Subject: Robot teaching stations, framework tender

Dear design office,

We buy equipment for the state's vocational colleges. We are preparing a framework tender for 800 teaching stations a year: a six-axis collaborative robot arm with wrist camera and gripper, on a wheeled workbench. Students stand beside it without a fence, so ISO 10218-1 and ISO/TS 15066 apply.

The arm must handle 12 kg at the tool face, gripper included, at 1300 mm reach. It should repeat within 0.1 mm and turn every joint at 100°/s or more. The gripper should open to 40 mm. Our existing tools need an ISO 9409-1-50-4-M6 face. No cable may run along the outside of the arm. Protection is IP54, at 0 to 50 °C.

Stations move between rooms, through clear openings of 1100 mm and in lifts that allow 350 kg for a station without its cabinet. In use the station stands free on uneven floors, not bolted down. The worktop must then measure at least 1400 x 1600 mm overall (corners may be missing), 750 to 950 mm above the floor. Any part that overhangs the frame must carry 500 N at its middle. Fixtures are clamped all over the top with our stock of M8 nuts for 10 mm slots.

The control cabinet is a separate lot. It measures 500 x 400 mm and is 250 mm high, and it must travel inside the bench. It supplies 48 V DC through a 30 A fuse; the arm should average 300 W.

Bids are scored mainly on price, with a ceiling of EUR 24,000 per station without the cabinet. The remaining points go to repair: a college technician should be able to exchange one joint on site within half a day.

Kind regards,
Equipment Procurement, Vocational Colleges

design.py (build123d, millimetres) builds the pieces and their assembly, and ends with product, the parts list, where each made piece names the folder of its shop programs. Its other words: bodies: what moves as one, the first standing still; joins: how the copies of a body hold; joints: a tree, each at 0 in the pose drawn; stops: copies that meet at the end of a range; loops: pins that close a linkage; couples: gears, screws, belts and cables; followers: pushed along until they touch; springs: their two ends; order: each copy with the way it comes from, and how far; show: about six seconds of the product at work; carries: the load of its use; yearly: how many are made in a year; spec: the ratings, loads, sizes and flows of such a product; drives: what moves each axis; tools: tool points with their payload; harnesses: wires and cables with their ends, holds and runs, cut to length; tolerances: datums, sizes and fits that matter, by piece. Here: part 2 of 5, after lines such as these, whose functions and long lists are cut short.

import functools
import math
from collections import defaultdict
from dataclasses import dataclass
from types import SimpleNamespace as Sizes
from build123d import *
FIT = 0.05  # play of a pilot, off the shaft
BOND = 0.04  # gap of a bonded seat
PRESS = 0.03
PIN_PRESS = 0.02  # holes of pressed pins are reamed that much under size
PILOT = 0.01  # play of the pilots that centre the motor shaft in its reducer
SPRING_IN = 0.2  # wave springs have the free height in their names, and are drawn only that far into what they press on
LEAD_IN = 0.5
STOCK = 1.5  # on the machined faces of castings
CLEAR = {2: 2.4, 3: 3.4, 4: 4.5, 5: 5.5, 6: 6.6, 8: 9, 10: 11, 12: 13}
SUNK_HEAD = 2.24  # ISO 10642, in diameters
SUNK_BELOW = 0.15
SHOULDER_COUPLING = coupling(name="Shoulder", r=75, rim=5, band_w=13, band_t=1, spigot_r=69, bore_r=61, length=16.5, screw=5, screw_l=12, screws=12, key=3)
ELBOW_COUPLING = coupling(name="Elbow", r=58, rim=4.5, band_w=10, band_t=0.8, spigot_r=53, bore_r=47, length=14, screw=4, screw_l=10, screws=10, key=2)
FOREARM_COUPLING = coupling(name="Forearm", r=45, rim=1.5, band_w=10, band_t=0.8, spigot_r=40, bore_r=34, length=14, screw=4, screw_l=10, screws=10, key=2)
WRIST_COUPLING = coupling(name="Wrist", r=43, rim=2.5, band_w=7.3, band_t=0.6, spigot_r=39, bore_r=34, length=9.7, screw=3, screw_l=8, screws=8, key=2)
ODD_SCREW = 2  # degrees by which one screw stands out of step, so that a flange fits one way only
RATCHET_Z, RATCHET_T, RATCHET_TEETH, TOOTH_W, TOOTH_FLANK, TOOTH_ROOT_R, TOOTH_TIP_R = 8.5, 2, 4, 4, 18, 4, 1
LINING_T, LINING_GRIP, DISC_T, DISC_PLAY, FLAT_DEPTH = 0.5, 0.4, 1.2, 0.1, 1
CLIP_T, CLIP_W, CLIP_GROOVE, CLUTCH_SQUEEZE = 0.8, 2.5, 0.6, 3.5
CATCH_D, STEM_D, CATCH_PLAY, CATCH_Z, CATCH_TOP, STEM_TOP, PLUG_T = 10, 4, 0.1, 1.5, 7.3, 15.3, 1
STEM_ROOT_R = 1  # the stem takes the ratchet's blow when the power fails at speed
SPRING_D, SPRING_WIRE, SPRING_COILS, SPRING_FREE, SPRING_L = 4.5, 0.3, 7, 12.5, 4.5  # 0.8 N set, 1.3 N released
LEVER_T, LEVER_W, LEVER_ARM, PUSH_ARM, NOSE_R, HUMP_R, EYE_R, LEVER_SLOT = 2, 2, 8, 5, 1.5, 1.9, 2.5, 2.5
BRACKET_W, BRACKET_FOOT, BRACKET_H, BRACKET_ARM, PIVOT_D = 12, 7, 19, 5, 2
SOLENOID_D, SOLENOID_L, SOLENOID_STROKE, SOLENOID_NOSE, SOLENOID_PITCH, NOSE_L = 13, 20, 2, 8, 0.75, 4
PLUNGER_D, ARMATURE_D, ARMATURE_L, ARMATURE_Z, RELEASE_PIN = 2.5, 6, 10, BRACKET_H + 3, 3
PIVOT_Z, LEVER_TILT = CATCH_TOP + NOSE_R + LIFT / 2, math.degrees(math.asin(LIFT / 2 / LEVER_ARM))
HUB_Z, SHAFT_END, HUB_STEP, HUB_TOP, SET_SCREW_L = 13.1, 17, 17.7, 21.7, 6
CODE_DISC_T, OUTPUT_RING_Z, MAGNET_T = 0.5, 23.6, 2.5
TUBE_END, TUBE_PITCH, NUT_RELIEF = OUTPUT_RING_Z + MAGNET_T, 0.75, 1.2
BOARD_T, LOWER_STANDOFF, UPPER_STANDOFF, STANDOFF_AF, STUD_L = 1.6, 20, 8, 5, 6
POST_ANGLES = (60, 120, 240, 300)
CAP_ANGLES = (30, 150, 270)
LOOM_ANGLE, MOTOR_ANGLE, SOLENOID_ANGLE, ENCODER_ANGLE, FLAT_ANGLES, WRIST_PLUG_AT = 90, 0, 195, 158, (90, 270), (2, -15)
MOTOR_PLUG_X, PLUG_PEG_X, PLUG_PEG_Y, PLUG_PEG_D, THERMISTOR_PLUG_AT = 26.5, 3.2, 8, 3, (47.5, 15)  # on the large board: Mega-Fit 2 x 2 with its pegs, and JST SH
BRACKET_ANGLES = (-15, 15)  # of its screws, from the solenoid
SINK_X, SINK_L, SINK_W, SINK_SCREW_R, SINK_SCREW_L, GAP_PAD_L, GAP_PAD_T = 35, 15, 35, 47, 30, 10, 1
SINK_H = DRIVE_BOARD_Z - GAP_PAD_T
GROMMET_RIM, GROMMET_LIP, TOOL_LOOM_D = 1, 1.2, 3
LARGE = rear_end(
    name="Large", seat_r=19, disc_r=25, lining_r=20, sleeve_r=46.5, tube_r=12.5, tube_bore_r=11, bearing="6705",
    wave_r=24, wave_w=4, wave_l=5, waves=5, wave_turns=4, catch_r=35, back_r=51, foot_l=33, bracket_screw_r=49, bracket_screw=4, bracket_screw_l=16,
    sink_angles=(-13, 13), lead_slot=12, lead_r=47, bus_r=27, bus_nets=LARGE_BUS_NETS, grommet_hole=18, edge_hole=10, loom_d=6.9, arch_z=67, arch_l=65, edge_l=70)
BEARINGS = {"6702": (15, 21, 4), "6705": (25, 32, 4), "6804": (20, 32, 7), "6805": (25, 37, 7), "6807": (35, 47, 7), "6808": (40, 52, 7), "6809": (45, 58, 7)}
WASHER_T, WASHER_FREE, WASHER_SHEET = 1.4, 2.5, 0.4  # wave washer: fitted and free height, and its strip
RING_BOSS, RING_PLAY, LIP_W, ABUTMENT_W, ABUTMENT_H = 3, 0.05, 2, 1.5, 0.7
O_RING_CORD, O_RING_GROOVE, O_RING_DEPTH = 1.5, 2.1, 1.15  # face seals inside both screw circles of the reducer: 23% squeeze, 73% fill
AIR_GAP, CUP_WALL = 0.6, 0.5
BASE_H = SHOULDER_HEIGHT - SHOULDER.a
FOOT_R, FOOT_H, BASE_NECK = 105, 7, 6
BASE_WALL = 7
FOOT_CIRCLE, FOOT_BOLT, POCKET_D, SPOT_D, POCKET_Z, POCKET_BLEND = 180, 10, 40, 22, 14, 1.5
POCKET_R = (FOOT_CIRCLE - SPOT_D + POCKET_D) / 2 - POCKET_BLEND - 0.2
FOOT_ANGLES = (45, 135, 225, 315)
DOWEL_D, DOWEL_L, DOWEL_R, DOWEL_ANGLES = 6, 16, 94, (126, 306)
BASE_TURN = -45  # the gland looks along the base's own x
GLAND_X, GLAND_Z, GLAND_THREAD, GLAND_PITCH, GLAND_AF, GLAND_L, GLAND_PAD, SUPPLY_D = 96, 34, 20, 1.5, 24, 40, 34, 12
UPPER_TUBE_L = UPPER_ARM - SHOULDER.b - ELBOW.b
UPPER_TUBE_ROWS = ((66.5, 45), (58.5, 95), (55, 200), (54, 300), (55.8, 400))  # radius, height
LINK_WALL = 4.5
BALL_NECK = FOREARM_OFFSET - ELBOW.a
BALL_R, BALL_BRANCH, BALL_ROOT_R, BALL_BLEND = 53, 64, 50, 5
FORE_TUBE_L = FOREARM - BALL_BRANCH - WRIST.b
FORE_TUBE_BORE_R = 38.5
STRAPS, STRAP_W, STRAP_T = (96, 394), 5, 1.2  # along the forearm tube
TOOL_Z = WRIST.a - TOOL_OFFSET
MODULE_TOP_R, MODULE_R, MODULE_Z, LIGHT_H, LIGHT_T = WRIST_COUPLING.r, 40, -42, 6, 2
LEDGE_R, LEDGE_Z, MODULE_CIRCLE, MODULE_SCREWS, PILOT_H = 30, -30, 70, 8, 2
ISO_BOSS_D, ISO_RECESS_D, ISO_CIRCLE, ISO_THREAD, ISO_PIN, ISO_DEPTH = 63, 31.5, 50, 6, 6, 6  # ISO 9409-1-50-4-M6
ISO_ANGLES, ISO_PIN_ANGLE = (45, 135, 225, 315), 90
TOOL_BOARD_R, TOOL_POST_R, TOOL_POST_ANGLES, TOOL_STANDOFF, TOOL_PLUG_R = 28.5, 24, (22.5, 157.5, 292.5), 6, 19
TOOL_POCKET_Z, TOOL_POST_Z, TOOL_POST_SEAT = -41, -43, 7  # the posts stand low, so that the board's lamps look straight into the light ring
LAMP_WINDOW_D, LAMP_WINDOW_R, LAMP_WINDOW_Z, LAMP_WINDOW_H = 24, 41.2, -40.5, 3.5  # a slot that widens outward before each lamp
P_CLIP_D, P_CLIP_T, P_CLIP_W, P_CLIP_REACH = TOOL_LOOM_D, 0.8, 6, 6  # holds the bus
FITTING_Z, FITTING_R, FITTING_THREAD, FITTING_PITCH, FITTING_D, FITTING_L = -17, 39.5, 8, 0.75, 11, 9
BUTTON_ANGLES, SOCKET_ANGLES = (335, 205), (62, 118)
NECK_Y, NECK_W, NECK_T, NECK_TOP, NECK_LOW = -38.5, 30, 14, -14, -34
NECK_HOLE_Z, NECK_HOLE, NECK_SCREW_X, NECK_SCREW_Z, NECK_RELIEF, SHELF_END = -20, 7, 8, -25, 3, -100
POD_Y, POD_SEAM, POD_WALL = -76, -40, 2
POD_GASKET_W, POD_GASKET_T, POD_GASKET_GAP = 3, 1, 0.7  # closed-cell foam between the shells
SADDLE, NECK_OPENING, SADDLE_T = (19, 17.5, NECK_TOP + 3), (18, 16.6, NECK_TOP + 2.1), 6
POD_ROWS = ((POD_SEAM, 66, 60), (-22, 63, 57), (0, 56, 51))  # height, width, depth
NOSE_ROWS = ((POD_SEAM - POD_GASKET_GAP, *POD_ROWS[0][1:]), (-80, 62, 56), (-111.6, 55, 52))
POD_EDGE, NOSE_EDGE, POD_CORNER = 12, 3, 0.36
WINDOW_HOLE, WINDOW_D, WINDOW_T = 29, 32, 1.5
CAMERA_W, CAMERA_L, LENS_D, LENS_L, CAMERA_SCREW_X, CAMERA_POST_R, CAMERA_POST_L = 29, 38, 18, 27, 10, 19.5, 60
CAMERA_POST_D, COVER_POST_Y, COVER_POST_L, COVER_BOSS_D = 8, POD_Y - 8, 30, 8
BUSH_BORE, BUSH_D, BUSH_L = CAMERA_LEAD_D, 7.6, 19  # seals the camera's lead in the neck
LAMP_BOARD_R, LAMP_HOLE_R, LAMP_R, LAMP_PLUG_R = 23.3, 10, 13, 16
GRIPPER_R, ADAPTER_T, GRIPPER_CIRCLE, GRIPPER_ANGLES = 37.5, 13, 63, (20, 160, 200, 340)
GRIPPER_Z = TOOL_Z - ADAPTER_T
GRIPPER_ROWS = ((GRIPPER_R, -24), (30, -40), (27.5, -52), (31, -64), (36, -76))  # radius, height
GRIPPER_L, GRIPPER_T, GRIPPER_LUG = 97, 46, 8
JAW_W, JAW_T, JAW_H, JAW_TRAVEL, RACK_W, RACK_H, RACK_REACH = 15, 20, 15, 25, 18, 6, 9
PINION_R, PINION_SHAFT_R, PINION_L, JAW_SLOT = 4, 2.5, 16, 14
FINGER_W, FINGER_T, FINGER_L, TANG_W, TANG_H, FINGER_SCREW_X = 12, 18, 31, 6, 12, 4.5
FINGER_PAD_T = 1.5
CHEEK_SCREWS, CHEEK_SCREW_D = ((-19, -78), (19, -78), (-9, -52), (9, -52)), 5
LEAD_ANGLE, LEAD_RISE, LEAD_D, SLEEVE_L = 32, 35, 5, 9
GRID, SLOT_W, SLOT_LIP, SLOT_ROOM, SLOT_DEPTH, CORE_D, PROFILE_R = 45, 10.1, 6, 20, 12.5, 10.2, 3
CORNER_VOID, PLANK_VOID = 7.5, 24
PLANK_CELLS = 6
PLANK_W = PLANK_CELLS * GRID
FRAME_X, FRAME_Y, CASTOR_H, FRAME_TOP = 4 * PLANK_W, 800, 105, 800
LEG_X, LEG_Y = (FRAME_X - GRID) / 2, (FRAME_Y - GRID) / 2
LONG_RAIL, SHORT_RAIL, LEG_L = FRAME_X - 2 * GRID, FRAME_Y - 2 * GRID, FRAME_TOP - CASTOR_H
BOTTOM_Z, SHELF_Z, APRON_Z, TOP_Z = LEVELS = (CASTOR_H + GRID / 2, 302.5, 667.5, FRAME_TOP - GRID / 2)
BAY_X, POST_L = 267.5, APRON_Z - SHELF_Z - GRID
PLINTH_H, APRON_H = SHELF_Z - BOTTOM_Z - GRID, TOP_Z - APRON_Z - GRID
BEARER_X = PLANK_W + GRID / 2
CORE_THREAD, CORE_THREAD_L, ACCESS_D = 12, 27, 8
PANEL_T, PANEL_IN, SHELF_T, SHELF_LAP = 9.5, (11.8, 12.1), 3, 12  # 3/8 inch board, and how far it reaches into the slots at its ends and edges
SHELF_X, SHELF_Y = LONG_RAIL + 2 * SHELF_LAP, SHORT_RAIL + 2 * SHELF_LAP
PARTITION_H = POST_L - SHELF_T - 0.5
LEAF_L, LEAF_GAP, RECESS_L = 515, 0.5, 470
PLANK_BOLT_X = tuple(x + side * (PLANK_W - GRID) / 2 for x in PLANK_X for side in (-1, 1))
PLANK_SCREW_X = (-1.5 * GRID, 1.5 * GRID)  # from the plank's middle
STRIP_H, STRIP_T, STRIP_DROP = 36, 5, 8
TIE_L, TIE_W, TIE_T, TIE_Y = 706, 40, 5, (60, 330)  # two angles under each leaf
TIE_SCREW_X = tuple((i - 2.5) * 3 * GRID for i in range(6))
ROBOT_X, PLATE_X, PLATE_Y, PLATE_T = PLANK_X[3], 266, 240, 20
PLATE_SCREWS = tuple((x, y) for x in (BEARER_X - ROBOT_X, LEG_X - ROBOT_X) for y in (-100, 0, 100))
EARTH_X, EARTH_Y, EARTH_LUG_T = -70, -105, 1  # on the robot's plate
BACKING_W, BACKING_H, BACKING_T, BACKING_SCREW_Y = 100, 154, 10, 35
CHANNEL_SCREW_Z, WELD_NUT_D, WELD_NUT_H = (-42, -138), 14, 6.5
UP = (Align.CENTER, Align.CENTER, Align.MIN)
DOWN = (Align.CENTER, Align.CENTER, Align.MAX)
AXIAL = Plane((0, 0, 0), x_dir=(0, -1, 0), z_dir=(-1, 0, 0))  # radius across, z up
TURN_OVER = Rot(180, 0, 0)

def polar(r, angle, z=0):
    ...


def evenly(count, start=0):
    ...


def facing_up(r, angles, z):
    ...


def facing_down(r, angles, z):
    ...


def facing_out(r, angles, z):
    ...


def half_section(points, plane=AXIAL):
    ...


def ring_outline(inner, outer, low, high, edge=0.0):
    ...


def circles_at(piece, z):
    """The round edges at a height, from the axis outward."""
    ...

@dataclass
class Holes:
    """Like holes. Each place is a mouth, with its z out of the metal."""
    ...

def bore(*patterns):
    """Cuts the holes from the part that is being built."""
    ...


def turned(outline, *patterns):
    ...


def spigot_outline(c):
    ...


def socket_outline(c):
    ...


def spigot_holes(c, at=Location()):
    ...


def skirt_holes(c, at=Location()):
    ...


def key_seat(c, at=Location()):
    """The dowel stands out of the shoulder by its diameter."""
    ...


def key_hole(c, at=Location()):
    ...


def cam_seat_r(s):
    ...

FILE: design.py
def make_wave_generator(s):
    inner, hub, r = cam_seat_r(s), BEARINGS[s.rear_bearing][0] / 2 + ABUTMENT_W, s.cup_r - CUP_WALL - 0.2
    low, high = s.gear_z + 1, s.gear_z + 1 + s.spline_t
    return turned([(inner, low), (r, low), (r, high), (hub, high), (hub, s.bearing_z), (inner, s.bearing_z)])


def make_stator(s):
    return turned(ring_outline(s.gap_r, s.stator_r, s.stack_z, s.stack_z + s.stack_l, 0.3))


def make_winding(s):
    """One potted winding head."""
    return turned(ring_outline(s.gap_r + 0.5, s.winding_r - 0.3, 0, (s.winding_l - s.stack_l) / 2, 0.8))


def make_rotor(s):
    return turned(ring_outline(s.rotor_bore_r, s.gap_r - AIR_GAP, s.stack_z, s.stack_z + s.stack_l, 0.4))


def bearing_race(kind, play):
    inside, outside, width = BEARINGS[kind]
    r, ball = inside / 2 + (outside - inside) / 6 + play, width / 5
    return [(r, 0), (r, width / 2 - ball), (r + ball, width / 2), (r, width / 2 + ball), (r, width)]


def make_bearing_inner(kind):
    r, width = BEARINGS[kind][0] / 2, BEARINGS[kind][2]
    return turned([*bearing_race(kind, 0), (r + 0.3, width), (r, width - 0.3), (r, 0.3), (r + 0.3, 0)])


def make_bearing_outer(kind):
    r, width = BEARINGS[kind][1] / 2, BEARINGS[kind][2]
    return turned([*bearing_race(kind, 0.03), (r - 0.3, width), (r, width - 0.3), (r, 0.3), (r - 0.3, 0)])


def wave_spring(r, width, sheet, fitted, waves, turns=1):
    """Flat wire in waves; its turns lie crest to crest."""
    rise = (fitted + SPRING_IN - sheet) / turns - sheet * 0.8 * (turns - 1) / turns
    crests = [(min(max(180 * (i + side / 6) / waves, 0), 180), i % 2) for i in range(waves + 1) for side in (-1, 1)]
    with BuildPart() as spring:
        with BuildSketch(Plane.XZ):
            for turn in range(turns):
                under = [(polar(r - width / 2 if angle % 180 else r + 1, angle).X, turn * (rise + 0.8 * sheet) + rise * (high != turn % 2)) for angle, high in crests]
                Polygon(*under[::-1], *[(x, z + sheet) for x, z in under], align=None)
        extrude(amount=r + 1, both=True)
        revolve(half_section(ring_outline(r - width, r, -1, fitted + 1)), Axis.Z, mode=Mode.INTERSECT)
    return spring.part


def make_wave_washer(s):
    """It preloads the shaft's two bearings."""
    return wave_spring(BEARINGS[s.front_bearing][1] / 2 - 0.3, 2.2, WASHER_SHEET, WASHER_T, s.washer_waves)


def make_shaft_seal(s):
    lip, r = s.seal[0] / 2, s.seal[1] / 2
    return turned([(r - 1, 0), (r - 0.3, 0), (r, 0.3), (r, s.seal_w), (lip + 0.8, s.seal_w), (lip, 1.5), (lip + 0.8, 0.7), (lip + 1.6, s.seal_w - 1), (r - 1, s.seal_w - 1)])


def make_o_ring(size):
    with BuildPart() as ring:
        Torus((size + O_RING_CORD) / 2, O_RING_CORD / 2)
    return ring.part


# ================================================================ brake
def make_brake_disc(k):
    with BuildSketch() as opening:
        Circle(k.seat_r + DISC_PLAY)
        Rectangle(3 * k.seat_r, 2 * (k.seat_r - FLAT_DEPTH + DISC_PLAY), mode=Mode.INTERSECT)
    with BuildPart() as disc:
        with BuildSketch():
            Circle(k.disc_r)
            add(opening.sketch, mode=Mode.SUBTRACT)
        extrude(amount=DISC_T)
    return disc.part


def make_friction_plate(k):
    return turned(ring_outline(k.lining_r, k.disc_r, 0, LINING_T))


def make_clutch_spring(s):
    k = s.rear
    return wave_spring(k.wave_r, k.wave_w, s.wave_t, k.wave_l, k.waves, k.wave_turns)


def make_retaining_ring(k):
    r = k.seat_r - CLIP_GROOVE
    return turned(ring_outline(r, r + CLIP_W, 0, CLIP_T))


def make_ratchet(k):
    root = TOOTH_W + 2 * (k.tooth_r - k.seat_r) * math.tan(math.radians(TOOTH_FLANK))
    with BuildPart() as ratchet:
        with BuildSketch() as star:
            Circle(k.disc_r)
            with PolarLocations(0, RATCHET_TEETH, 180 / RATCHET_TEETH):
                Polygon((k.seat_r, -root / 2), (k.tooth_r, -TOOTH_W / 2), (k.tooth_r, TOOTH_W / 2), (k.seat_r, root / 2), align=None)
            fillet(star.vertices().group_by(SortBy.DISTANCE)[0], TOOTH_ROOT_R)
            fillet(star.vertices().group_by(SortBy.DISTANCE)[-1], TOOTH_TIP_R)
            Circle(k.seat_r + DISC_PLAY, mode=Mode.SUBTRACT)
        extrude(amount=RATCHET_T)
    return ratchet.part


def catch_pin_outline():
    e, r, stem = 0.3, (CATCH_D - CATCH_PLAY) / 2, (STEM_D - CATCH_PLAY) / 2
    return [(0, CATCH_Z), (r - e, CATCH_Z), (r, CATCH_Z + e), (r, CATCH_TOP), (stem, CATCH_TOP), (stem, STEM_TOP - e), (stem - e, STEM_TOP), (0, STEM_TOP)]


def spring_pocket():
    return Holes(facing_down(0, (0,), CATCH_Z), SPRING_D + 0.5, PLUG_T + SPRING_L - CATCH_Z)


def make_catch_pin():
    with BuildPart() as pin:
        revolve(half_section(catch_pin_outline()), Axis.Z)
        fillet(circles_at(pin, CATCH_TOP)[0], STEM_ROOT_R)
        bore(spring_pocket())
    return pin.part


def make_brake_spring():
    return turned(ring_outline(SPRING_D / 2 - SPRING_WIRE, SPRING_D / 2, 0, SPRING_L))


def make_spring_plug():
    return turned(ring_outline(0, (CATCH_D + PRESS) / 2, 0, PLUG_T))


def lever_eye():
    return Holes([Pos(0, 0, LEVER_T)], PIVOT_D + FIT, LEVER_T + 1, reamed=True)


def make_brake_lever():
    """About its pivot: the plunger bears on the hump, and the nose on the catch pin's shoulder."""
    with BuildPart() as lever:
        with BuildSketch():
            with Locations((-PUSH_ARM, 0)):
                Circle(HUMP_R)
                Rectangle(2 * HUMP_R, HUMP_R, align=(Align.CENTER, Align.MAX), mode=Mode.SUBTRACT)
            with Locations((0, 0.3)):
                Rectangle(LEVER_ARM, LEVER_W, align=(Align.MAX, Align.CENTER))
            with Locations((-LEVER_ARM, 0)):
                Circle(NOSE_R)
            Circle(EYE_R)
        extrude(amount=LEVER_T)
        bore(lever_eye())
    return lever.part


def solenoid_bracket_outline(k):
    """A jaw that opens toward the shaft; the ratchet's teeth pass through it."""
    foot, arm, throat, under = k.catch_r - CATCH_D / 2 - 1.5, k.catch_r - STEM_D / 2 - 1.5, k.solenoid_r + 1, BRACKET_H - BRACKET_ARM
    return [(foot, 0), (k.back_r, 0), (k.back_r, BRACKET_H), (arm, BRACKET_H), (arm, under), (throat, under), (throat, BRACKET_FOOT), (foot, BRACKET_FOOT)]


def solenoid_bracket_holes(k):
    return [Holes(facing_up(k.bracket_screw_r, BRACKET_ANGLES, BRACKET_FOOT), CLEAR[k.bracket_screw], BRACKET_FOOT),
            Holes([Pos(k.solenoid_r, 0, BRACKET_H)], SOLENOID_NOSE, BRACKET_ARM + 1.6, thread=BRACKET_ARM + 1.6, pitch=SOLENOID_PITCH),
            Holes(facing_down(k.catch_r, (0,), 0), CATCH_D, BRACKET_FOOT + 1, reamed=True),
            Holes(facing_down(k.catch_r, (0,), BRACKET_H - BRACKET_ARM), STEM_D, BRACKET_ARM + 1, reamed=True),
            Holes([Pos(k.pivot_r, -BRACKET_W / 2, PIVOT_Z) * Rot(90, 0, 0)], PIVOT_D - PIN_PRESS / 2, BRACKET_W + 1, reamed=True)]


LEVER_SLOT_L = 2 * EYE_R - 1  # between the centres of its ends


def make_solenoid_bracket(k):
    with BuildPart() as bracket:
        extrude(half_section(solenoid_bracket_outline(k), Plane.XZ), amount=k.foot_l / 2, both=True)
        with Locations(*[(k.solenoid_r, side * (BRACKET_W + k.foot_l) / 2, BRACKET_FOOT) for side in (-1, 1)]):  # seats of the screws
            Box(k.foot_l, k.foot_l, BRACKET_H, align=UP, mode=Mode.SUBTRACT)
        with BuildSketch(Plane.YZ.offset(k.solenoid_r)):  # slot of the lever
            with Locations((0, PIVOT_Z)):
                SlotCenterToCenter(LEVER_SLOT_L, LEVER_SLOT, rotation=90)
        extrude(amount=k.back_r, mode=Mode.SUBTRACT)
        bore(*solenoid_bracket_holes(k))
    return bracket.part


def make_solenoid():
    rod, room, nose, top = PLUNGER_D / 2 + 0.03, ARMATURE_D / 2 + 0.05, BRACKET_H - NOSE_L, BRACKET_H + SOLENOID_L
    back = ARMATURE_Z + ARMATURE_L + SOLENOID_STROKE
    return turned([(rod, nose), (SOLENOID_NOSE / 2, nose), (SOLENOID_NOSE / 2, BRACKET_H), (SOLENOID_D / 2, BRACKET_H), (SOLENOID_D / 2, top),
                   (rod, top), (rod, back), (room, back), (room, ARMATURE_Z), (rod, ARMATURE_Z)])


def make_plunger():
    """Its tail stands out of the solenoid's back: with the cap off, a finger on it frees the joint without power."""
    with BuildPart() as plunger:
        revolve(half_section(ring_outline(0, PLUNGER_D / 2, PIVOT_Z - SOLENOID_STROKE / 2 + HUMP_R, BRACKET_H + SOLENOID_L + RELEASE_PIN, 0.2)), Axis.Z)
        with Locations((0, 0, ARMATURE_Z)):
            Cylinder(ARMATURE_D / 2, ARMATURE_L, align=UP)
    return plunger.part


# ================================================================ encoders and boards
def hub_outline(k):
    """It sits on the shaft's end; the cable tube's bearing floats in its neck."""
    e, seat, r, rim = 0.3, (BEARINGS[k.bearing][1] + PILOT) / 2, k.hub_r - BOND / 2, k.tip_r - 0.5
    return [(rim, HUB_Z), (rim, HUB_STEP), (r, HUB_STEP), (r, HUB_TOP - e), (r - e, HUB_TOP),
            (seat + e, HUB_TOP), (seat, HUB_TOP - e), (seat, SHAFT_END), (k.seat_r, SHAFT_END), (k.seat_r, HUB_Z + e), (k.seat_r + e, HUB_Z)]


def set_screw_hole(k):
    wall = k.tip_r - k.seat_r + 1
    return Holes(facing_out(k.tip_r - 0.5, FLAT_ANGLES[1:], (HUB_Z + HUB_STEP) / 2), 3, wall, thread=wall)


def make_encoder_hub(k):
    return turned(hub_outline(k), set_screw_hole(k))


def make_motor_encoder_ring(k):
    """A mirror disc with a line pattern: it has no field to disturb the output's magnet."""
    return turned(ring_outline(k.hub_r, k.tip_r, HUB_STEP, HUB_STEP + CODE_DISC_T))


def encoder_nut_outline(k):
    """It clamps the tube's bearing and carries the output's magnet; with it off, the whole joint comes apart."""
    e, r, relief, ledge = 0.3, k.magnet_r - BOND / 2, k.tube_r + 0.1, OUTPUT_RING_Z - 1
    return [(relief, HUB_TOP), (k.tube_r + 0.9, HUB_TOP), (k.tube_r + 1.8, ledge), (k.magnet_r + 1, ledge), (k.magnet_r + 1, OUTPUT_RING_Z), (r, OUTPUT_RING_Z), (r, TUBE_END - e), (r - e, TUBE_END),
            (k.tube_r, TUBE_END), (k.tube_r, HUB_TOP + NUT_RELIEF), (relief, HUB_TOP + NUT_RELIEF)]


def spanner_holes(k):
    return Holes(facing_up((k.tube_r + k.magnet_r) / 2, (0, 180), TUBE_END), 1.5, 2)


def make_encoder_nut(k):
    return turned(encoder_nut_outline(k), spanner_holes(k))


def make_output_encoder_ring(k):
    return turned(ring_outline(k.magnet_r, k.tip_r, OUTPUT_RING_Z, TUBE_END, 0.3))


def joint_board(k, hole_r, notches, keyholes=()):
    """Each notch is an angle, the radius of its floor and its width."""
    brake = (SOLENOID_ANGLE, k.solenoid_r - SOLENOID_D / 2 - 0.7, SOLENOID_D + 1.4)
    with BuildPart() as board:
        with BuildSketch():
            Circle(k.board_r)
            Circle(hole_r, mode=Mode.SUBTRACT)
            for angle, r, width in (brake, (ENCODER_ANGLE, k.notch_r, 24), ((ENCODER_ANGLE + SOLENOID_ANGLE) / 2, k.notch_r + 1, 20), *notches):
                with Locations(*facing_up(r, (angle,), 0)):
                    RectangleRounded(40, width, 2, align=(Align.MIN, Align.CENTER), mode=Mode.SUBTRACT)
            with Locations(*facing_up(k.board_r, CAP_ANGLES, 0)):
                Circle(4.8, mode=Mode.SUBTRACT)
            for angle in keyholes:
                with Locations(*facing_up(k.loom_r, (angle,), 0)):
                    Circle(k.edge_hole / 2, mode=Mode.SUBTRACT)
                    Rectangle(k.edge_hole, k.edge_hole - 1.5, align=(Align.MIN, Align.CENTER), mode=Mode.SUBTRACT)
        extrude(amount=BOARD_T)
        bore(Holes(facing_up(k.post_r, POST_ANGLES, BOARD_T), 3.2, BOARD_T))
    return board.part


def make_encoder_board(k):
    motor = (MOTOR_ANGLE, SINK_X - 1.5, SINK_W + 14) if k.sink_angles else (MOTOR_ANGLE, k.lead_r, 13)
    return joint_board(k, k.hub_r + 0.6, [motor], keyholes=[LOOM_ANGLE])


def make_drive_board(k):
    with BuildPart() as board:
        add(joint_board(k, k.grommet_hole / 2, [(LOOM_ANGLE, k.sleeve_r - 1, 14), (MOTOR_ANGLE, k.lead_r, 13)]))
        if k is LARGE:
            bore(Holes([Pos(MOTOR_PLUG_X + PLUG_PEG_X, y, BOARD_T) for y in (-PLUG_PEG_Y, PLUG_PEG_Y)], PLUG_PEG_D, BOARD_T))
    return board.part


def brake_plug_place(k):
    return polar(k.solenoid_r - 3, SOLENOID_ANGLE) + polar(SOLENOID_D, SOLENOID_ANGLE + 90)


def make_grommet(hole, loom_d):
    """It is slit, and goes round the wires once they have passed the hole; the closed slit is left out"""
    way, neck, low, top = loom_d / 2, hole / 2, -GROMMET_LIP, BOARD_T + GROMMET_LIP
    r = neck + GROMMET_RIM
    return turned([(way, low), (r, low), (r, 0), (neck, 0), (neck, BOARD_T), (r, BOARD_T), (r, top), (way, top)])


def sink_holes():
    return Holes(facing_up(SINK_SCREW_R, LARGE.sink_angles, SINK_H), CLEAR[3], SINK_H, counter=(6, SINK_H + STUD_L - SINK_SCREW_L))


def make_heat_sink():
    with BuildPart() as sink:
        with BuildSketch():
            with Locations((SINK_X, 0)):
                Rectangle(SINK_L, SINK_W, align=(Align.MIN, Align.CENTER))
            with Locations((SINK_X + GAP_PAD_L, 0)):  # way for the motor leads
                Rectangle(SINK_L, LARGE.lead_slot, align=(Align.MIN, Align.CENTER), mode=Mode.SUBTRACT)
        extrude(amount=SINK_H)
        bore(sink_holes())
    return sink.part


def make_gap_pad():
    with BuildPart() as pad:
        with Locations((SINK_X, 0, SINK_H)):
            Box(GAP_PAD_L, SINK_W, GAP_PAD_T, align=(Align.MIN, Align.CENTER, Align.MIN))
    return pad.part


# ================================================================ base and links
def base_room():
    c = SHOULDER_COUPLING
    inner, top, knee = c.bore_r - STOCK, BASE_H + c.length + STOCK, BASE_H - BASE_NECK
    with BuildPart() as room:
        revolve(half_section([(0, -STOCK), (FOOT_R - BASE_WALL, -STOCK), (FOOT_R - BASE_WALL - 1, FOOT_H), (c.r - BASE_WALL, knee - 2), (inner, BASE_H), (inner - 1, top + 1), (0, top + 1)]), Axis.Z)
        with BuildSketch(Plane.XY.offset(-STOCK)):
            with Locations(*facing_up(POCKET_R + 10, FOOT_ANGLES, 0)):
                SlotCenterToCenter(20, POCKET_D + 12)
        extrude(amount=BASE_H, taper=-2, mode=Mode.SUBTRACT)
    return room.part


def bolt_pockets():
    with BuildPart() as pockets:
        with BuildSketch(Plane.XY.offset(POCKET_Z + STOCK)):
            with Locations(*facing_up(POCKET_R + 10, FOOT_ANGLES, 0)):
                SlotCenterToCenter(20, POCKET_D)
        extrude(amount=BASE_H - BASE_NECK - POCKET_Z, taper=-2)
        fillet(pockets.edges().group_by(Axis.Z)[0], POCKET_BLEND)
    return pockets.part


def base_body(stock=0.0):
    """The base as cast, with that much stock under its foot and on its spigot."""
    c, lean = SHOULDER_COUPLING, math.tan(math.radians(2))
    r, top, knee = c.spigot_r + STOCK, BASE_H + c.length + stock, BASE_H - BASE_NECK
    with BuildPart() as body:
        revolve(half_section([(0, -stock), (FOOT_R + stock * lean, -stock), (FOOT_R - FOOT_H * lean, FOOT_H), (c.r + BASE_NECK * lean, knee), (c.r - stock * lean, BASE_H + stock),
                              (r + 1, BASE_H + stock), (r, top), (0, top)]), Axis.Z)
        with BuildSketch(Plane.YZ.offset(c.r - 5)):  # pad of the cable gland
            with Locations((0, GLAND_Z)):
                Circle(GLAND_PAD / 2)
                Trapezoid(GLAND_PAD + 2 * (GLAND_Z + stock) * lean, GLAND_Z + stock, 88, align=(Align.CENTER, Align.MAX))
        pad = extrude(amount=GLAND_X - c.r + 10, mode=Mode.PRIVATE)
        add(split(pad, Plane((GLAND_X + STOCK, 0, GLAND_Z), z_dir=(1, 0, lean)), Keep.BOTTOM, mode=Mode.PRIVATE))
        add(bolt_pockets(), mode=Mode.SUBTRACT)
        add(base_room(), mode=Mode.SUBTRACT)
    return body.part


def foot_holes():
    return Holes(facing_up(FOOT_CIRCLE / 2, FOOT_ANGLES, POCKET_Z + STOCK), CLEAR[FOOT_BOLT], POCKET_Z + STOCK, counter=(SPOT_D, STOCK))


def foot_dowel_holes():
    return Holes(facing_down(DOWEL_R, DOWEL_ANGLES, 0), DOWEL_D + FIT, POCKET_Z + STOCK + 0.5, reamed=True)


def gland_hole():
    return Holes(facing_out(GLAND_X + 3, (0,), GLAND_Z), GLAND_THREAD, 26, thread=26, pitch=GLAND_PITCH, counter=(GLAND_AF + 5, 3))


def base_top_outline():
    """What the lathe leaves of the base's top."""
    c = SHOULDER_COUPLING
    return [(c.bore_r, 0), (FOOT_R + 5, 0), (FOOT_R + 5, BASE_H), *[(r, BASE_H + z) for r, z in spigot_outline(c)[1:-1]], (c.bore_r, BASE_H + c.length)]


def make_base():
    with BuildPart() as base:
        add(base_body(STOCK))
        revolve(half_section(base_top_outline()), Axis.Z, mode=Mode.INTERSECT)
        bore(foot_holes(), foot_dowel_holes(), gland_hole(), spigot_holes(SHOULDER_COUPLING, Pos(0, 0, BASE_H)), key_seat(SHOULDER_COUPLING, Pos(0, 0, BASE_H)))
    return base.part


UPPER_TUBE_ENDS = ((SHOULDER_COUPLING, Location()), (ELBOW_COUPLING, Pos(0, 0, UPPER_TUBE_L) * Rot(0, 180, 0)))
FORE_TUBE_ENDS = ((FOREARM_COUPLING, Location()), (WRIST_COUPLING, Pos(0, 0, FORE_TUBE_L) * Rot(0, 180, 0)))
BALL_ENDS = ((ELBOW_COUPLING, Pos(0, 0, BALL_NECK)), (FOREARM_COUPLING, Plane((0, BALL_BRANCH, 0), x_dir=(-1, 0, 0), z_dir=(0, 1, 0)).location))


def upper_tube_body(core=False, past=0.0):
    """The flared outside of the upper arm, or the room inside it, running past both ends."""
    low, high = SHOULDER_COUPLING, ELBOW_COUPLING
    first = (low.spigot_r - STOCK if core else low.r, low.band_end + 2)
    last = (high.spigot_r - STOCK if core else high.r, UPPER_TUBE_L - high.band_end - 2)
    with BuildPart() as body:
        with BuildSketch(AXIAL):
            with BuildLine():
                Spline(first, *[(r - LINK_WALL * core, z) for r, z in UPPER_TUBE_ROWS], last)
                Polyline(last, (last[0], UPPER_TUBE_L + past), (0, UPPER_TUBE_L + past), (0, -past), (first[0], -past), first)
            make_face()
        revolve(axis=Axis.Z)
    return body.part


def cut_skirts(ends):
    """Socket, band groove and holes at each end of the tube that is being built."""
    for c, at in ends:
        add(at * turned(socket_outline(c)), mode=Mode.SUBTRACT)
        add(at * turned(ring_outline(c.groove_r, c.r + 2, c.rim, c.band_end)), mode=Mode.SUBTRACT)
        bore(skirt_holes(c, at), key_hole(c, at))


def make_upper_arm():
    with BuildPart() as tube:
        add(upper_tube_body())
        add(upper_tube_body(core=True, past=1), mode=Mode.SUBTRACT)
        cut_skirts(UPPER_TUBE_ENDS)
    return tube.part


def fore_tube_r(z):
    start, end = STRAPS[0] + 10, STRAPS[1] - 10
    return FOREARM_COUPLING.r + (WRIST_COUPLING.r - FOREARM_COUPLING.r) * min(max((z - start) / (end - start), 0), 1)


def fore_tube_outline():
    return [(FORE_TUBE_BORE_R, 0), *[(fore_tube_r(z), z) for z in (0, STRAPS[0] + 10, STRAPS[1] - 10, FORE_TUBE_L)], (FORE_TUBE_BORE_R, FORE_TUBE_L)]


def make_forearm():
    with BuildPart() as tube:
        revolve(half_section(fore_tube_outline()), Axis.Z)
        cut_skirts(FORE_TUBE_ENDS)
    return tube.part

def ball_body(wall=0.0, short=0.0):
    """The elbow's ball with its two necks, each ending short of its shoulder."""
    r, neck, end = BALL_R - wall, (ELBOW_COUPLING.r - wall, BALL_NECK - short), BALL_BRANCH - short
    flare = math.degrees(math.acos(r / math.hypot(*neck)) - math.atan2(neck[1], neck[0]))
    with BuildPart() as body:
        with BuildSketch(AXIAL):
            with BuildLine():
                dome = CenterArc((0, 0), r, -90, 90 - flare)
                Polyline(dome @ 1, neck, (0, neck[1]), dome @ 0)
            make_face()
        revolve(axis=Axis.Z)
        with Locations(Plane((0, 0, 0), x_dir=(0, 0, 1), z_dir=(0, 1, 0))):
            Cone(BALL_ROOT_R - wall, BALL_ROOT_R - wall + (FOREARM_COUPLING.r - BALL_ROOT_R) * end / BALL_BRANCH, end, align=UP)
        if not wall:
            fillet([e for e in body.edges() if e.geom_type != GeomType.LINE and 10 < (e @ 0.5).Y < end - 1 and abs((e @ 0.5).Z) > 1 and (e @ 0.5).Z < BALL_NECK - 2], BALL_BLEND)
    return body.part


def ball_room(past=1.0):
    with BuildPart() as room:
        add(ball_body(LINK_WALL, LINK_WALL))
        for c, at in BALL_ENDS:
            add(at * turned(ring_outline(0, c.bore_r, -2 * LINK_WALL, c.length + past)))
    return room.part


def make_elbow_ball():
    with BuildPart() as ball:
        add(ball_body())
        for c, at in BALL_ENDS:
            add(at * turned(spigot_outline(c)))
        add(ball_room(), mode=Mode.SUBTRACT)
        bore(*[holes(c, at) for c, at in BALL_ENDS for holes in (spigot_holes, key_seat)])
    return ball.part


def make_strap(z):
    r = fore_tube_r(z)
    return turned(ring_outline(r, r + STRAP_T, -STRAP_W / 2, STRAP_W / 2))


# ================================================================ end module and camera
def module_outline():
    c, e, seat = WRIST_COUPLING, LEAD_IN, MODULE_R - LIGHT_T - 0.1
    return [(seat - e, MODULE_Z), (seat, MODULE_Z + e), (seat, MODULE_Z + LIGHT_H), (MODULE_R, MODULE_Z + LIGHT_H), (MODULE_R, -10), (MODULE_TOP_R, -5), (MODULE_TOP_R, 0),
            *spigot_outline(c)[1:-1], (c.bore_r, c.length), (c.bore_r, LEDGE_Z), (LEDGE_R, LEDGE_Z), (LEDGE_R, MODULE_Z + e), (LEDGE_R + e, MODULE_Z)]


def module_screw_angles():
    first, *others = evenly(MODULE_SCREWS, 180 / MODULE_SCREWS)
    return [first + ODD_SCREW, *others]


def neck_places(y, xs, z):
    return [Pos(x, y, z) * Rot(90, 0, 0) for x in xs]


def module_holes():
    return [Holes(facing_down(MODULE_CIRCLE / 2, module_screw_angles(), MODULE_Z), 3, 9.5, thread=7.5),
            Holes(facing_out(MODULE_R, BUTTON_ANGLES + SOCKET_ANGLES, FITTING_Z), FITTING_THREAD, 9, thread=9, pitch=FITTING_PITCH, counter=(FITTING_D + 1, MODULE_R - FITTING_R)),
            Holes(neck_places(NECK_Y, (0,), NECK_HOLE_Z), NECK_HOLE, 7),
            Holes(neck_places(NECK_Y, (-NECK_SCREW_X, NECK_SCREW_X), NECK_SCREW_Z), 3, 8, thread=8)]


def make_end_module():
    with BuildPart() as module:
        revolve(half_section(module_outline()), Axis.Z)
        with Locations((0, NECK_Y, NECK_TOP + 1)):  # flat for the camera's carrier
            Box(2 * NECK_W, 5, NECK_TOP - MODULE_Z, align=(Align.CENTER, Align.MAX, Align.MAX), mode=Mode.SUBTRACT)
        with Locations(*facing_up(LAMP_WINDOW_R, evenly(MODULE_SCREWS), LAMP_WINDOW_Z)):  # the status lamps shine through these
            Cylinder(LAMP_WINDOW_D / 2, LAMP_WINDOW_H, align=UP, mode=Mode.SUBTRACT)
        bore(*module_holes(), spigot_holes(WRIST_COUPLING), key_seat(WRIST_COUPLING))
    return module.part


def light_ring_outline():
    return ring_outline(MODULE_R - LIGHT_T, MODULE_R, MODULE_Z, MODULE_Z + LIGHT_H - 0.1)


def make_light_ring():
    return turned(light_ring_outline())


def tool_flange_outline():
    e, boss, recess, pilot, top = LEAD_IN, ISO_BOSS_D / 2, ISO_RECESS_D / 2, LEDGE_R - FIT / 2, MODULE_Z + PILOT_H
    return [(boss - e, TOOL_Z), (boss, TOOL_Z + e), (boss, TOOL_Z + 4), (MODULE_R - 1, TOOL_Z + 4), (MODULE_R, TOOL_Z + 5), (MODULE_R, MODULE_Z), (pilot, MODULE_Z), (pilot, top - e),
            (pilot - e, top), (0, top), (0, TOOL_Z + ISO_DEPTH), (recess, TOOL_Z + ISO_DEPTH), (recess, TOOL_Z + e), (recess + e, TOOL_Z)]


def tool_face_holes():
    return [Holes(facing_down(MODULE_CIRCLE / 2, module_screw_angles(), TOOL_Z + 4), CLEAR[3], MODULE_Z - TOOL_Z - 4, counter=(6, 5.2)),
            Holes(facing_down(ISO_CIRCLE / 2, ISO_ANGLES, TOOL_Z), ISO_THREAD, 13.5, thread=11),
            Holes(facing_down(ISO_CIRCLE / 2, (ISO_PIN_ANGLE,), TOOL_Z), ISO_PIN, 7, reamed=True)]


def tool_post_holes():
    sunk = TOOL_POCKET_Z - TOOL_POST_Z
    return Holes(facing_up(TOOL_POST_R, TOOL_POST_ANGLES, TOOL_POCKET_Z), 3, sunk + STUD_L + 3, thread=sunk + STUD_L + 1, counter=(TOOL_POST_SEAT, sunk))


def make_tool_flange():
    with BuildPart() as flange:
        revolve(half_section(tool_flange_outline()), Axis.Z)
        with Locations((0, 0, TOOL_POCKET_Z)):  # room for the parts under the tool board
            Cylinder(TOOL_BOARD_R, PILOT_H, align=UP, mode=Mode.SUBTRACT)
        bore(*tool_face_holes(), tool_post_holes())
    return flange.part


def make_tool_board():
    return turned(ring_outline(0, TOOL_BOARD_R, 0, BOARD_T), Holes(facing_up(TOOL_POST_R, TOOL_POST_ANGLES, BOARD_T), 3.2, BOARD_T))


def make_cable_clip():
    r = P_CLIP_D / 2 + P_CLIP_T
    with BuildPart() as clip:
        with BuildSketch(Plane.XZ):
            with Locations((-P_CLIP_REACH, 0)):
                Rectangle(P_CLIP_REACH + P_CLIP_W / 2, 2 * P_CLIP_T, align=Align.MIN)
            with Locations((-P_CLIP_REACH, r)):
                Circle(r)
                Circle(P_CLIP_D / 2, mode=Mode.SUBTRACT)
        extrude(amount=P_CLIP_W / 2, both=True)
        bore(Holes([Pos(0, 0, 2 * P_CLIP_T)], 3.2, 2 * P_CLIP_T))
    return clip.part


def make_button():
    r = FITTING_D / 2
    return turned([(0, -FITTING_L), (FITTING_THREAD / 2, -FITTING_L), (FITTING_THREAD / 2, 0), (r, 0), (r, 0.8), (r - 1, 1.3), (r - 1.5, 1.3), (r - 1.8, 2), (0, 2)])


def make_tool_socket():
    r = FITTING_D / 2
    return turned([(0, -FITTING_L), (FITTING_THREAD / 2, -FITTING_L), (FITTING_THREAD / 2, 0), (r, 0), (r, 2), (r - 0.5, 2.5), (3.3, 2.5), (3.3, -3), (2.6, -3), (2.6, 1.5), (0, 1.5)])


def carrier_outline():
    back = NECK_Y - NECK_T
    return [(NECK_Y, NECK_TOP), (back, NECK_TOP), (back, NECK_LOW), (SHELF_END, NECK_LOW), (SHELF_END, POD_SEAM), (NECK_Y - NECK_RELIEF, POD_SEAM), (NECK_Y - NECK_RELIEF, NECK_LOW), (NECK_Y, NECK_LOW)]


def camera_posts(z):
    return [Pos(0, POD_Y, 0) * p for p in facing_down(CAMERA_POST_R, (90, 270), z)]


def camera_screw_places(z):
    return [Pos(side * CAMERA_SCREW_X, POD_Y, z) for side in (-1, 1)]


def cover_posts(z):
    return [Pos(side * CAMERA_SCREW_X, COVER_POST_Y, z) for side in (-1, 1)]


def camera_post_holes():
    return [Holes([TURN_OVER], 4, 10, thread=8), Holes([Pos(0, 0, CAMERA_POST_L)], 3, STUD_L + 3, thread=STUD_L + 1)]


def make_camera_post():
    return turned(ring_outline(0, CAMERA_POST_D / 2, 0, CAMERA_POST_L), *camera_post_holes())


def make_neck_bush():
    r, lip = BUSH_D / 2, BUSH_D / 2 + 0.7
    return turned([(BUSH_BORE / 2, -BUSH_L), (r - 1, -BUSH_L), (r, 1 - BUSH_L), (r, 0), (lip, 0), (lip, 1), (BUSH_BORE / 2, 1)])


def carrier_holes():
    shelf = NECK_LOW - POD_SEAM
    return [Holes(neck_places(NECK_Y - NECK_T, (-NECK_SCREW_X, NECK_SCREW_X), NECK_SCREW_Z), CLEAR[3], NECK_T),
            Holes(neck_places(NECK_Y - NECK_T, (0,), NECK_HOLE_Z), NECK_HOLE, NECK_T),
            Holes(camera_screw_places(NECK_LOW), CLEAR[3], shelf),
            Holes([Pos(0, POD_Y, NECK_LOW)], 14, shelf),
            Holes(camera_posts(POD_SEAM), CLEAR[4], shelf),
            Holes(cover_posts(NECK_LOW), 3, shelf + 1, thread=shelf + 1)]


def make_camera_carrier():
    with BuildPart() as carrier:
        extrude(half_section(carrier_outline(), Plane.YZ), amount=NECK_W / 2, both=True)
        bore(*carrier_holes())
    return carrier.part


def pod_body(rows, edge, wall=0.0):
    """One shell of the camera pod as a solid, or the room under a wall."""
    way = math.copysign(1, rows[-1][0] - rows[0][0])
    with BuildPart() as body:
        for z, width, depth in rows:
            with BuildSketch(Plane((0, POD_Y, z - way * wall * (z == rows[-1][0])))):
                RectangleRounded(width - 2 * wall, depth - 2 * wall, POD_CORNER * depth - wall)
        loft()
        fillet(body.faces().sort_by(Axis.Z)[-1 if way > 0 else 0].edges(), edge - wall)
    return body.part


def neck_trapezoid(foot, shoulder, top):
    return [(foot, POD_SEAM), (shoulder, top), (-shoulder, top), (-foot, POD_SEAM)]


def neck_opening():
    with BuildPart() as opening:
        extrude(half_section(neck_trapezoid(*NECK_OPENING), Plane.XZ.offset(-NECK_Y)), amount=NECK_T + 4)
    return opening.part


SADDLE_Z = (POD_SEAM + SADDLE[2]) / 2


def saddle_outline():
    """About its middle."""
    return [(x, z - SADDLE_Z) for x, z in neck_trapezoid(*SADDLE) + neck_trapezoid(NECK_W / 2, NECK_W / 2, NECK_TOP)[::-1]]


def make_neck_gasket():
    with BuildPart() as gasket:
        extrude(half_section(saddle_outline(), Plane.XY), amount=SADDLE_T)
    return gasket.part


def make_pod_gasket():
    _, width, depth = POD_ROWS[0]
    with BuildPart() as gasket:
        with BuildSketch():
            for inset, mode in ((0.2, Mode.ADD), (0.2 + POD_GASKET_W, Mode.SUBTRACT)):
                RectangleRounded(width - 2 * inset, depth - 2 * inset, POD_CORNER * depth - inset, mode=mode)
        extrude(amount=POD_GASKET_T)
    return gasket.part


def cover_bosses():
    with BuildPart() as bosses:
        with BuildSketch(Plane.XY.offset(NECK_LOW + COVER_POST_L)):
            with Locations(*cover_posts(0)):
                Circle(COVER_BOSS_D / 2)
        extrude(amount=POD_WALL + 1, taper=-3)
    return bosses.part


def cover_holes():
    return Holes(cover_posts(POD_ROWS[-1][0]), CLEAR[3], 2 * POD_WALL, sink=SUNK_HEAD * 3 + 2 * SUNK_BELOW)


def make_pod_cover():
    with BuildPart() as cover:
        add(pod_body(POD_ROWS, POD_EDGE))
        add(pod_body(POD_ROWS, POD_EDGE, POD_WALL), mode=Mode.SUBTRACT)
        add(neck_opening(), mode=Mode.SUBTRACT)
        add(cover_bosses())
        bore(cover_holes())
    return cover.part


def make_pod_nose():
    face = NOSE_ROWS[-1][0]
    with BuildPart() as nose:
        add(pod_body(NOSE_ROWS, NOSE_EDGE))
        add(pod_body(NOSE_ROWS, NOSE_EDGE, POD_WALL), mode=Mode.SUBTRACT)
        bore(Holes([Pos(0, POD_Y, face) * TURN_OVER], WINDOW_HOLE, POD_WALL), Holes(camera_posts(face), CLEAR[3], POD_WALL))
    return nose.part


def make_camera_window():
    return turned(ring_outline(0, WINDOW_D / 2, 0, WINDOW_T))


def camera_holes():
    return Holes(camera_screw_places(POD_SEAM), 3, 6, thread=6)


def make_camera():
    with BuildPart() as camera:
        with BuildSketch(Plane((0, POD_Y, POD_SEAM))):
            RectangleRounded(CAMERA_W, CAMERA_W, 2)
        extrude(amount=-CAMERA_L)
        with Locations((0, POD_Y, POD_SEAM - CAMERA_L)):
            Cylinder(LENS_D / 2, LENS_L, align=DOWN)
        bore(camera_holes())
    return camera.part


def make_lamp_board():
    return turned(ring_outline(LAMP_HOLE_R, LAMP_BOARD_R, 0, BOARD_T), Holes(facing_up(CAMERA_POST_R, (90, 270), BOARD_T), 3.2, BOARD_T))


# ================================================================ gripper
def adapter_outline():
    e, pilot = LEAD_IN, (ISO_RECESS_D - FIT) / 2
    return [(GRIPPER_R - e, GRIPPER_Z), (GRIPPER_R, GRIPPER_Z + e), (GRIPPER_R, TOOL_Z - e), (GRIPPER_R - e, TOOL_Z), (pilot, TOOL_Z), (pilot, TOOL_Z + 3 - e), (pilot - e, TOOL_Z + 3),
            (10, TOOL_Z + 3), (10, GRIPPER_Z + e), (10 + e, GRIPPER_Z)]


def adapter_holes():
    return [Holes(facing_down(ISO_CIRCLE / 2, ISO_ANGLES, GRIPPER_Z), CLEAR[ISO_THREAD], ADAPTER_T, counter=(10.5, 6.2)),
            Holes(facing_down(GRIPPER_CIRCLE / 2, GRIPPER_ANGLES, GRIPPER_Z), 5, ADAPTER_T + 2, thread=ADAPTER_T + 2),
            Holes(facing_down(ISO_CIRCLE / 2, (ISO_PIN_ANGLE,), GRIPPER_Z), ISO_PIN + FIT, ADAPTER_T + 1, reamed=True)]


def make_gripper_adapter():
    return turned(adapter_outline(), *adapter_holes())


LEAD_SLEEVE = Rot(0, 0, LEAD_ANGLE) * Pos(GRIPPER_R - 2.5, 0, -6.5) * Rot(0, 90 - LEAD_RISE, 0)


def make_gripper_body():
    with BuildPart() as body:
        with BuildSketch(AXIAL):
            with BuildLine():
                Spline(*GRIPPER_ROWS, tangents=((0, -1), (0, -1)))
                r = GRIPPER_ROWS[-1][0]
                Polyline(GRIPPER_ROWS[-1], (r, 2 - GRIPPER_L), (r - 2, -GRIPPER_L), (0, -GRIPPER_L), (0, 3), (9.5, 3), (9.95, 2.5), (9.95, 0), (GRIPPER_R, 0), GRIPPER_ROWS[0])
            make_face()
        revolve(axis=Axis.Z)
        for side in (-1, 1):
            cheek = [(GRIPPER_R + 1, -24), (GRIPPER_T / 2, -46), (GRIPPER_T / 2, -GRIPPER_L), (GRIPPER_R + 1, -GRIPPER_L)]
            extrude(half_section([(side * x, z) for x, z in cheek], Plane.XZ), amount=GRIPPER_R, both=True, mode=Mode.SUBTRACT)
        bore(Holes(facing_down(GRIPPER_CIRCLE / 2, GRIPPER_ANGLES, -50), CLEAR[5], 50, counter=(9.5, 50 - GRIPPER_LUG)))
        with Locations((0, 0, -GRIPPER_L)):
            Box(JAW_SLOT + 0.1, 2 * (RACK_REACH + JAW_TRAVEL), 3, align=UP, mode=Mode.SUBTRACT)
        with Locations((0, 0, 3 - GRIPPER_L)):
            Box(RACK_W + 0.1, 2 * (RACK_REACH + JAW_TRAVEL), RACK_H + 0.1, align=UP, mode=Mode.SUBTRACT)
            Cylinder(PINION_SHAFT_R + FIT / 2, PINION_L, align=UP, mode=Mode.SUBTRACT)
        with Locations(*[Pos(side * GRIPPER_T / 2, y, z) * Rot(0, 90 * side, 0) for side in (-1, 1) for y, z in CHEEK_SCREWS]):  # sunk heads of its own screws
            Cylinder(CHEEK_SCREW_D / 2 + 0.4, 1.5, align=DOWN, mode=Mode.SUBTRACT)
            with Locations((0, 0, -1.5)):
                Cylinder(CHEEK_SCREW_D / 2, 1.2, align=UP)
            Cylinder(CHEEK_SCREW_D / 4, 1.4, align=DOWN, mode=Mode.SUBTRACT)
        with Locations(LEAD_SLEEVE):
            Cylinder(LEAD_D / 2 + 1, SLEEVE_L, align=UP)
    return body.part


def finger_screw_places(y):
    return [Pos(side * FINGER_SCREW_X, y, TANG_H / 2 - GRIPPER_L - JAW_H) * Rot(-90, 0, 0) for side in (-1, 1)]


def make_gripper_jaw():
    corner = (Align.CENTER, Align.MIN, Align.MIN)
    with BuildPart() as jaw:
        with Locations((0, TANG_W, -GRIPPER_L - JAW_H)):
            Box(JAW_T, JAW_W, JAW_H - 0.3, align=corner)
        with Locations((PINION_R, 0, -GRIPPER_L - 2.5)):
            Box(JAW_SLOT / 2 - PINION_R, RACK_REACH, 6, align=Align.MIN)
        with Locations((PINION_R, -JAW_TRAVEL, 3.05 - GRIPPER_L)):  # the rack
            Box(RACK_W / 2 - PINION_R, RACK_REACH + JAW_TRAVEL, RACK_H, align=Align.MIN)
        bore(Holes(finger_screw_places(TANG_W + JAW_W), CLEAR[3], JAW_W, counter=(6, 4)))
    return jaw.part


def make_gripper_pinion():
    low, r = 3 - GRIPPER_L, PINION_R - 0.1
    return turned([(0, low + 0.1), (r, low + 0.1), (r, low + RACK_H), (PINION_SHAFT_R, low + RACK_H), (PINION_SHAFT_R, low + PINION_L), (0, low + PINION_L)])


def finger_outline():
    root = -GRIPPER_L - JAW_H
    return [(FINGER_PAD_T, root + TANG_H), (FINGER_PAD_T, root - FINGER_L), (FINGER_W - 2, root - FINGER_L), (FINGER_W, root), (TANG_W, root), (TANG_W, root + TANG_H)]


def finger_holes():
    return Holes(finger_screw_places(TANG_W), 3, TANG_W, thread=TANG_W)


def make_finger():
    with BuildPart() as finger:
        extrude(half_section(finger_outline(), Plane.YZ), amount=FINGER_T / 2, both=True)
        bore(finger_holes())
    return finger.part


def make_finger_pad():
    with BuildPart() as pad:
        Box(FINGER_T, FINGER_L, FINGER_PAD_T, align=UP)
    return pad.part


# ================================================================ bench
@functools.cache
def profile_section(cells):
    """A row of 45 mm cells along x, each with a core and two slots, and a slot at each end of the row."""
    half = [(1, SLOT_W / 2), (-SLOT_LIP, SLOT_W / 2), (-SLOT_LIP, SLOT_ROOM / 2), (-SLOT_LIP - 3, SLOT_ROOM / 2), (-SLOT_DEPTH, SLOT_ROOM / 2 - 3.5)]
    middles = [(i - (cells - 1) / 2) * GRID for i in range(cells)]
    mouths = [Pos(x, 0) * p for x in middles for p in facing_up(GRID / 2, (90, 270), 0)] + facing_up(cells * GRID / 2, (0, 180), 0)
    with BuildSketch() as section:
        RectangleRounded(cells * GRID, GRID, PROFILE_R)
        with Locations(*mouths):
            Polygon(*half, *[(x, -y) for x, y in half[::-1]], align=None, mode=Mode.SUBTRACT)
        with GridLocations(GRID, 0, cells, 1):
            Circle(CORE_D / 2, mode=Mode.SUBTRACT)
        if cells > 1:
            with GridLocations(GRID, 0, cells - 1, 1):
                Circle(PLANK_VOID / 2, mode=Mode.SUBTRACT)
        else:
            with GridLocations(GRID - CORNER_VOID - 5, GRID - CORNER_VOID - 5, 2, 2):
                RectangleRounded(CORNER_VOID, CORNER_VOID, 1.5, mode=Mode.SUBTRACT)
    return section.sketch


def profile(cells, length, patterns=()):
    """A length of profile along z, about its middle."""
    with BuildPart() as bar:
        extrude(Pos(0, 0, -length / 2) * profile_section(cells), amount=length)
        bore(*patterns)
    return bar.part


def bar_ends(length):
    return [Pos(0, 0, length / 2), Pos(0, 0, -length / 2) * TURN_OVER]


def core_threads(places, depth=CORE_THREAD_L):
    return Holes(places, CORE_THREAD, depth, thread=depth)


def access_holes(angles, heights):
    """The key reaches the head of a core bolt through these."""
    return Holes([p for z in heights for p in facing_out(GRID / 2 - SLOT_DEPTH, angles, z)], ACCESS_D, GRID - 2 * SLOT_DEPTH)


def leg_holes():
    return [access_holes((0, 90), [z - CASTOR_H - LEG_L / 2 for z in LEVELS]), core_threads(bar_ends(LEG_L)[1:], 18)]


def rail_holes(length):
    return [core_threads(bar_ends(length))]


def long_rail_holes():
    return [access_holes((90,), (BAY_X,)), *rail_holes(LONG_RAIL)]


def top_rail_holes():
    return [access_holes((0,), (BEARER_X,)), *rail_holes(LONG_RAIL)]


def plank_holes(length):
    """Over each rail that the plank lies on, the key reaches its screws from above."""
    ends = (-1, 1) if length == FRAME_Y else (1,)
    holes = access_holes((90,), [end * (length - GRID) / 2 for end in ends])
    return [Holes([Pos(x, 0, 0) * p for p in holes.places for x in PLANK_SCREW_X], holes.d, holes.depth)]


def leaf_holes():
    return [core_threads([Pos(side * (PLANK_W - GRID) / 2, 0, LEAF_L / 2) for side in (-1, 1)])]


def make_leg():
    return profile(1, LEG_L, leg_holes())


def make_rail(length):
    return profile(1, length, rail_holes(length))


def make_long_rail():
    return profile(1, LONG_RAIL, long_rail_holes())


def make_top_rail():
    return profile(1, LONG_RAIL, top_rail_holes())


def make_plank(length):
    return profile(PLANK_CELLS, length, plank_holes(length))


def make_leaf_plank():
    return profile(PLANK_CELLS, LEAF_L, leaf_holes())


# Clear width and height of each opening that a panel fills
PANELS = {"Long plinth panel": (LONG_RAIL, PLINTH_H), "Short plinth panel": (SHORT_RAIL, PLINTH_H), "Long apron panel": (LONG_RAIL, APRON_H),
          "Short apron panel": (SHORT_RAIL, APRON_H), "Side panel": (SHORT_RAIL, POST_L), "Bay panel": (LEG_X - BAY_X - GRID, POST_L),
          "Partition": (SHORT_RAIL, PARTITION_H - 2 * PANEL_IN[1])}


def panel_size(name):
    return [size + 2 * reach for size, reach in zip(PANELS[name], PANEL_IN)]


def panel_holes(screws):
    return Holes([Pos(x, y, PANEL_T / 2) for x, y in screws], 5, PANEL_T + 2, thread=PANEL_T + 2)


def make_panel(name, *patterns):
    with BuildPart() as panel:
        Box(*panel_size(name), PANEL_T)
        bore(*patterns)
    return panel.part


def make_shelf():
    with BuildPart() as shelf:
        with BuildSketch():
            Rectangle(SHELF_X, SHELF_Y)
            with Locations(*[(x, y) for x in (-LEG_X, BAY_X, LEG_X) for y in (-LEG_Y, LEG_Y)]):
                RectangleRounded(GRID + 1, GRID + 1, 2, mode=Mode.SUBTRACT)
        extrude(amount=SHELF_T)
    return shelf.part


def make_edge_strip():
    with BuildPart() as strip:
        with BuildSketch():
            with Locations((0, -STRIP_DROP)):
                RectangleRounded(FRAME_X, STRIP_H, 2)
        extrude(amount=STRIP_T)
        bore(Holes([Pos(x, 0, STRIP_T) for x in PLANK_BOLT_X], CLEAR[CORE_THREAD], STRIP_T))
    return strip.part


def tie_bar_holes():
    return Holes([Pos(x, TIE_W / 2 + TIE_T, TIE_T) for x in TIE_SCREW_X], CLEAR[8], TIE_T)


def make_tie_bar():
    with BuildPart() as bar:
        extrude(half_section([(0, 0), (TIE_W, 0), (TIE_W, TIE_T), (TIE_T, TIE_T), (TIE_T, TIE_W), (0, TIE_W)], Plane.YZ), amount=TIE_L / 2, both=True)
        bore(tie_bar_holes())
    return bar.part


def robot_plate_holes():
    turn = Rot(0, 0, BASE_TURN)
    return [Holes([Pos(x, y, PLATE_T) for x, y in PLATE_SCREWS], CLEAR[8], PLATE_T, counter=(14, 10.5)),
            Holes([turn * p for p in facing_up(FOOT_CIRCLE / 2, FOOT_ANGLES, PLATE_T)], FOOT_BOLT, PLATE_T + 3, thread=PLATE_T + 3),
            Holes([turn * p for p in facing_up(DOWEL_R, DOWEL_ANGLES, PLATE_T)], DOWEL_D, DOWEL_L / 2, reamed=True),
            Holes([Pos(EARTH_X, EARTH_Y, PLATE_T)], 5, 13, thread=10.5)]


def make_robot_plate():
    with BuildPart() as plate:
        Box(PLATE_X, PLATE_Y, PLATE_T, align=UP)
        bore(*robot_plate_holes())
    return plate.part


def backing_holes():
    """The screws into the top and apron rails, and those from behind into the console."""
    rails = [Pos(BACKING_T, side * BACKING_SCREW_Y, z - FRAME_TOP) * Rot(0, 90, 0) for z in (TOP_Z, APRON_Z) for side in (-1, 1)]
    behind = [Pos(0, 0, z) * Rot(0, -90, 0) for z in CHANNEL_SCREW_Z]
    return [Holes(places, CLEAR[8], BACKING_T, sink=SUNK_HEAD * 8 + 2 * SUNK_BELOW) for places in (rails, behind)]
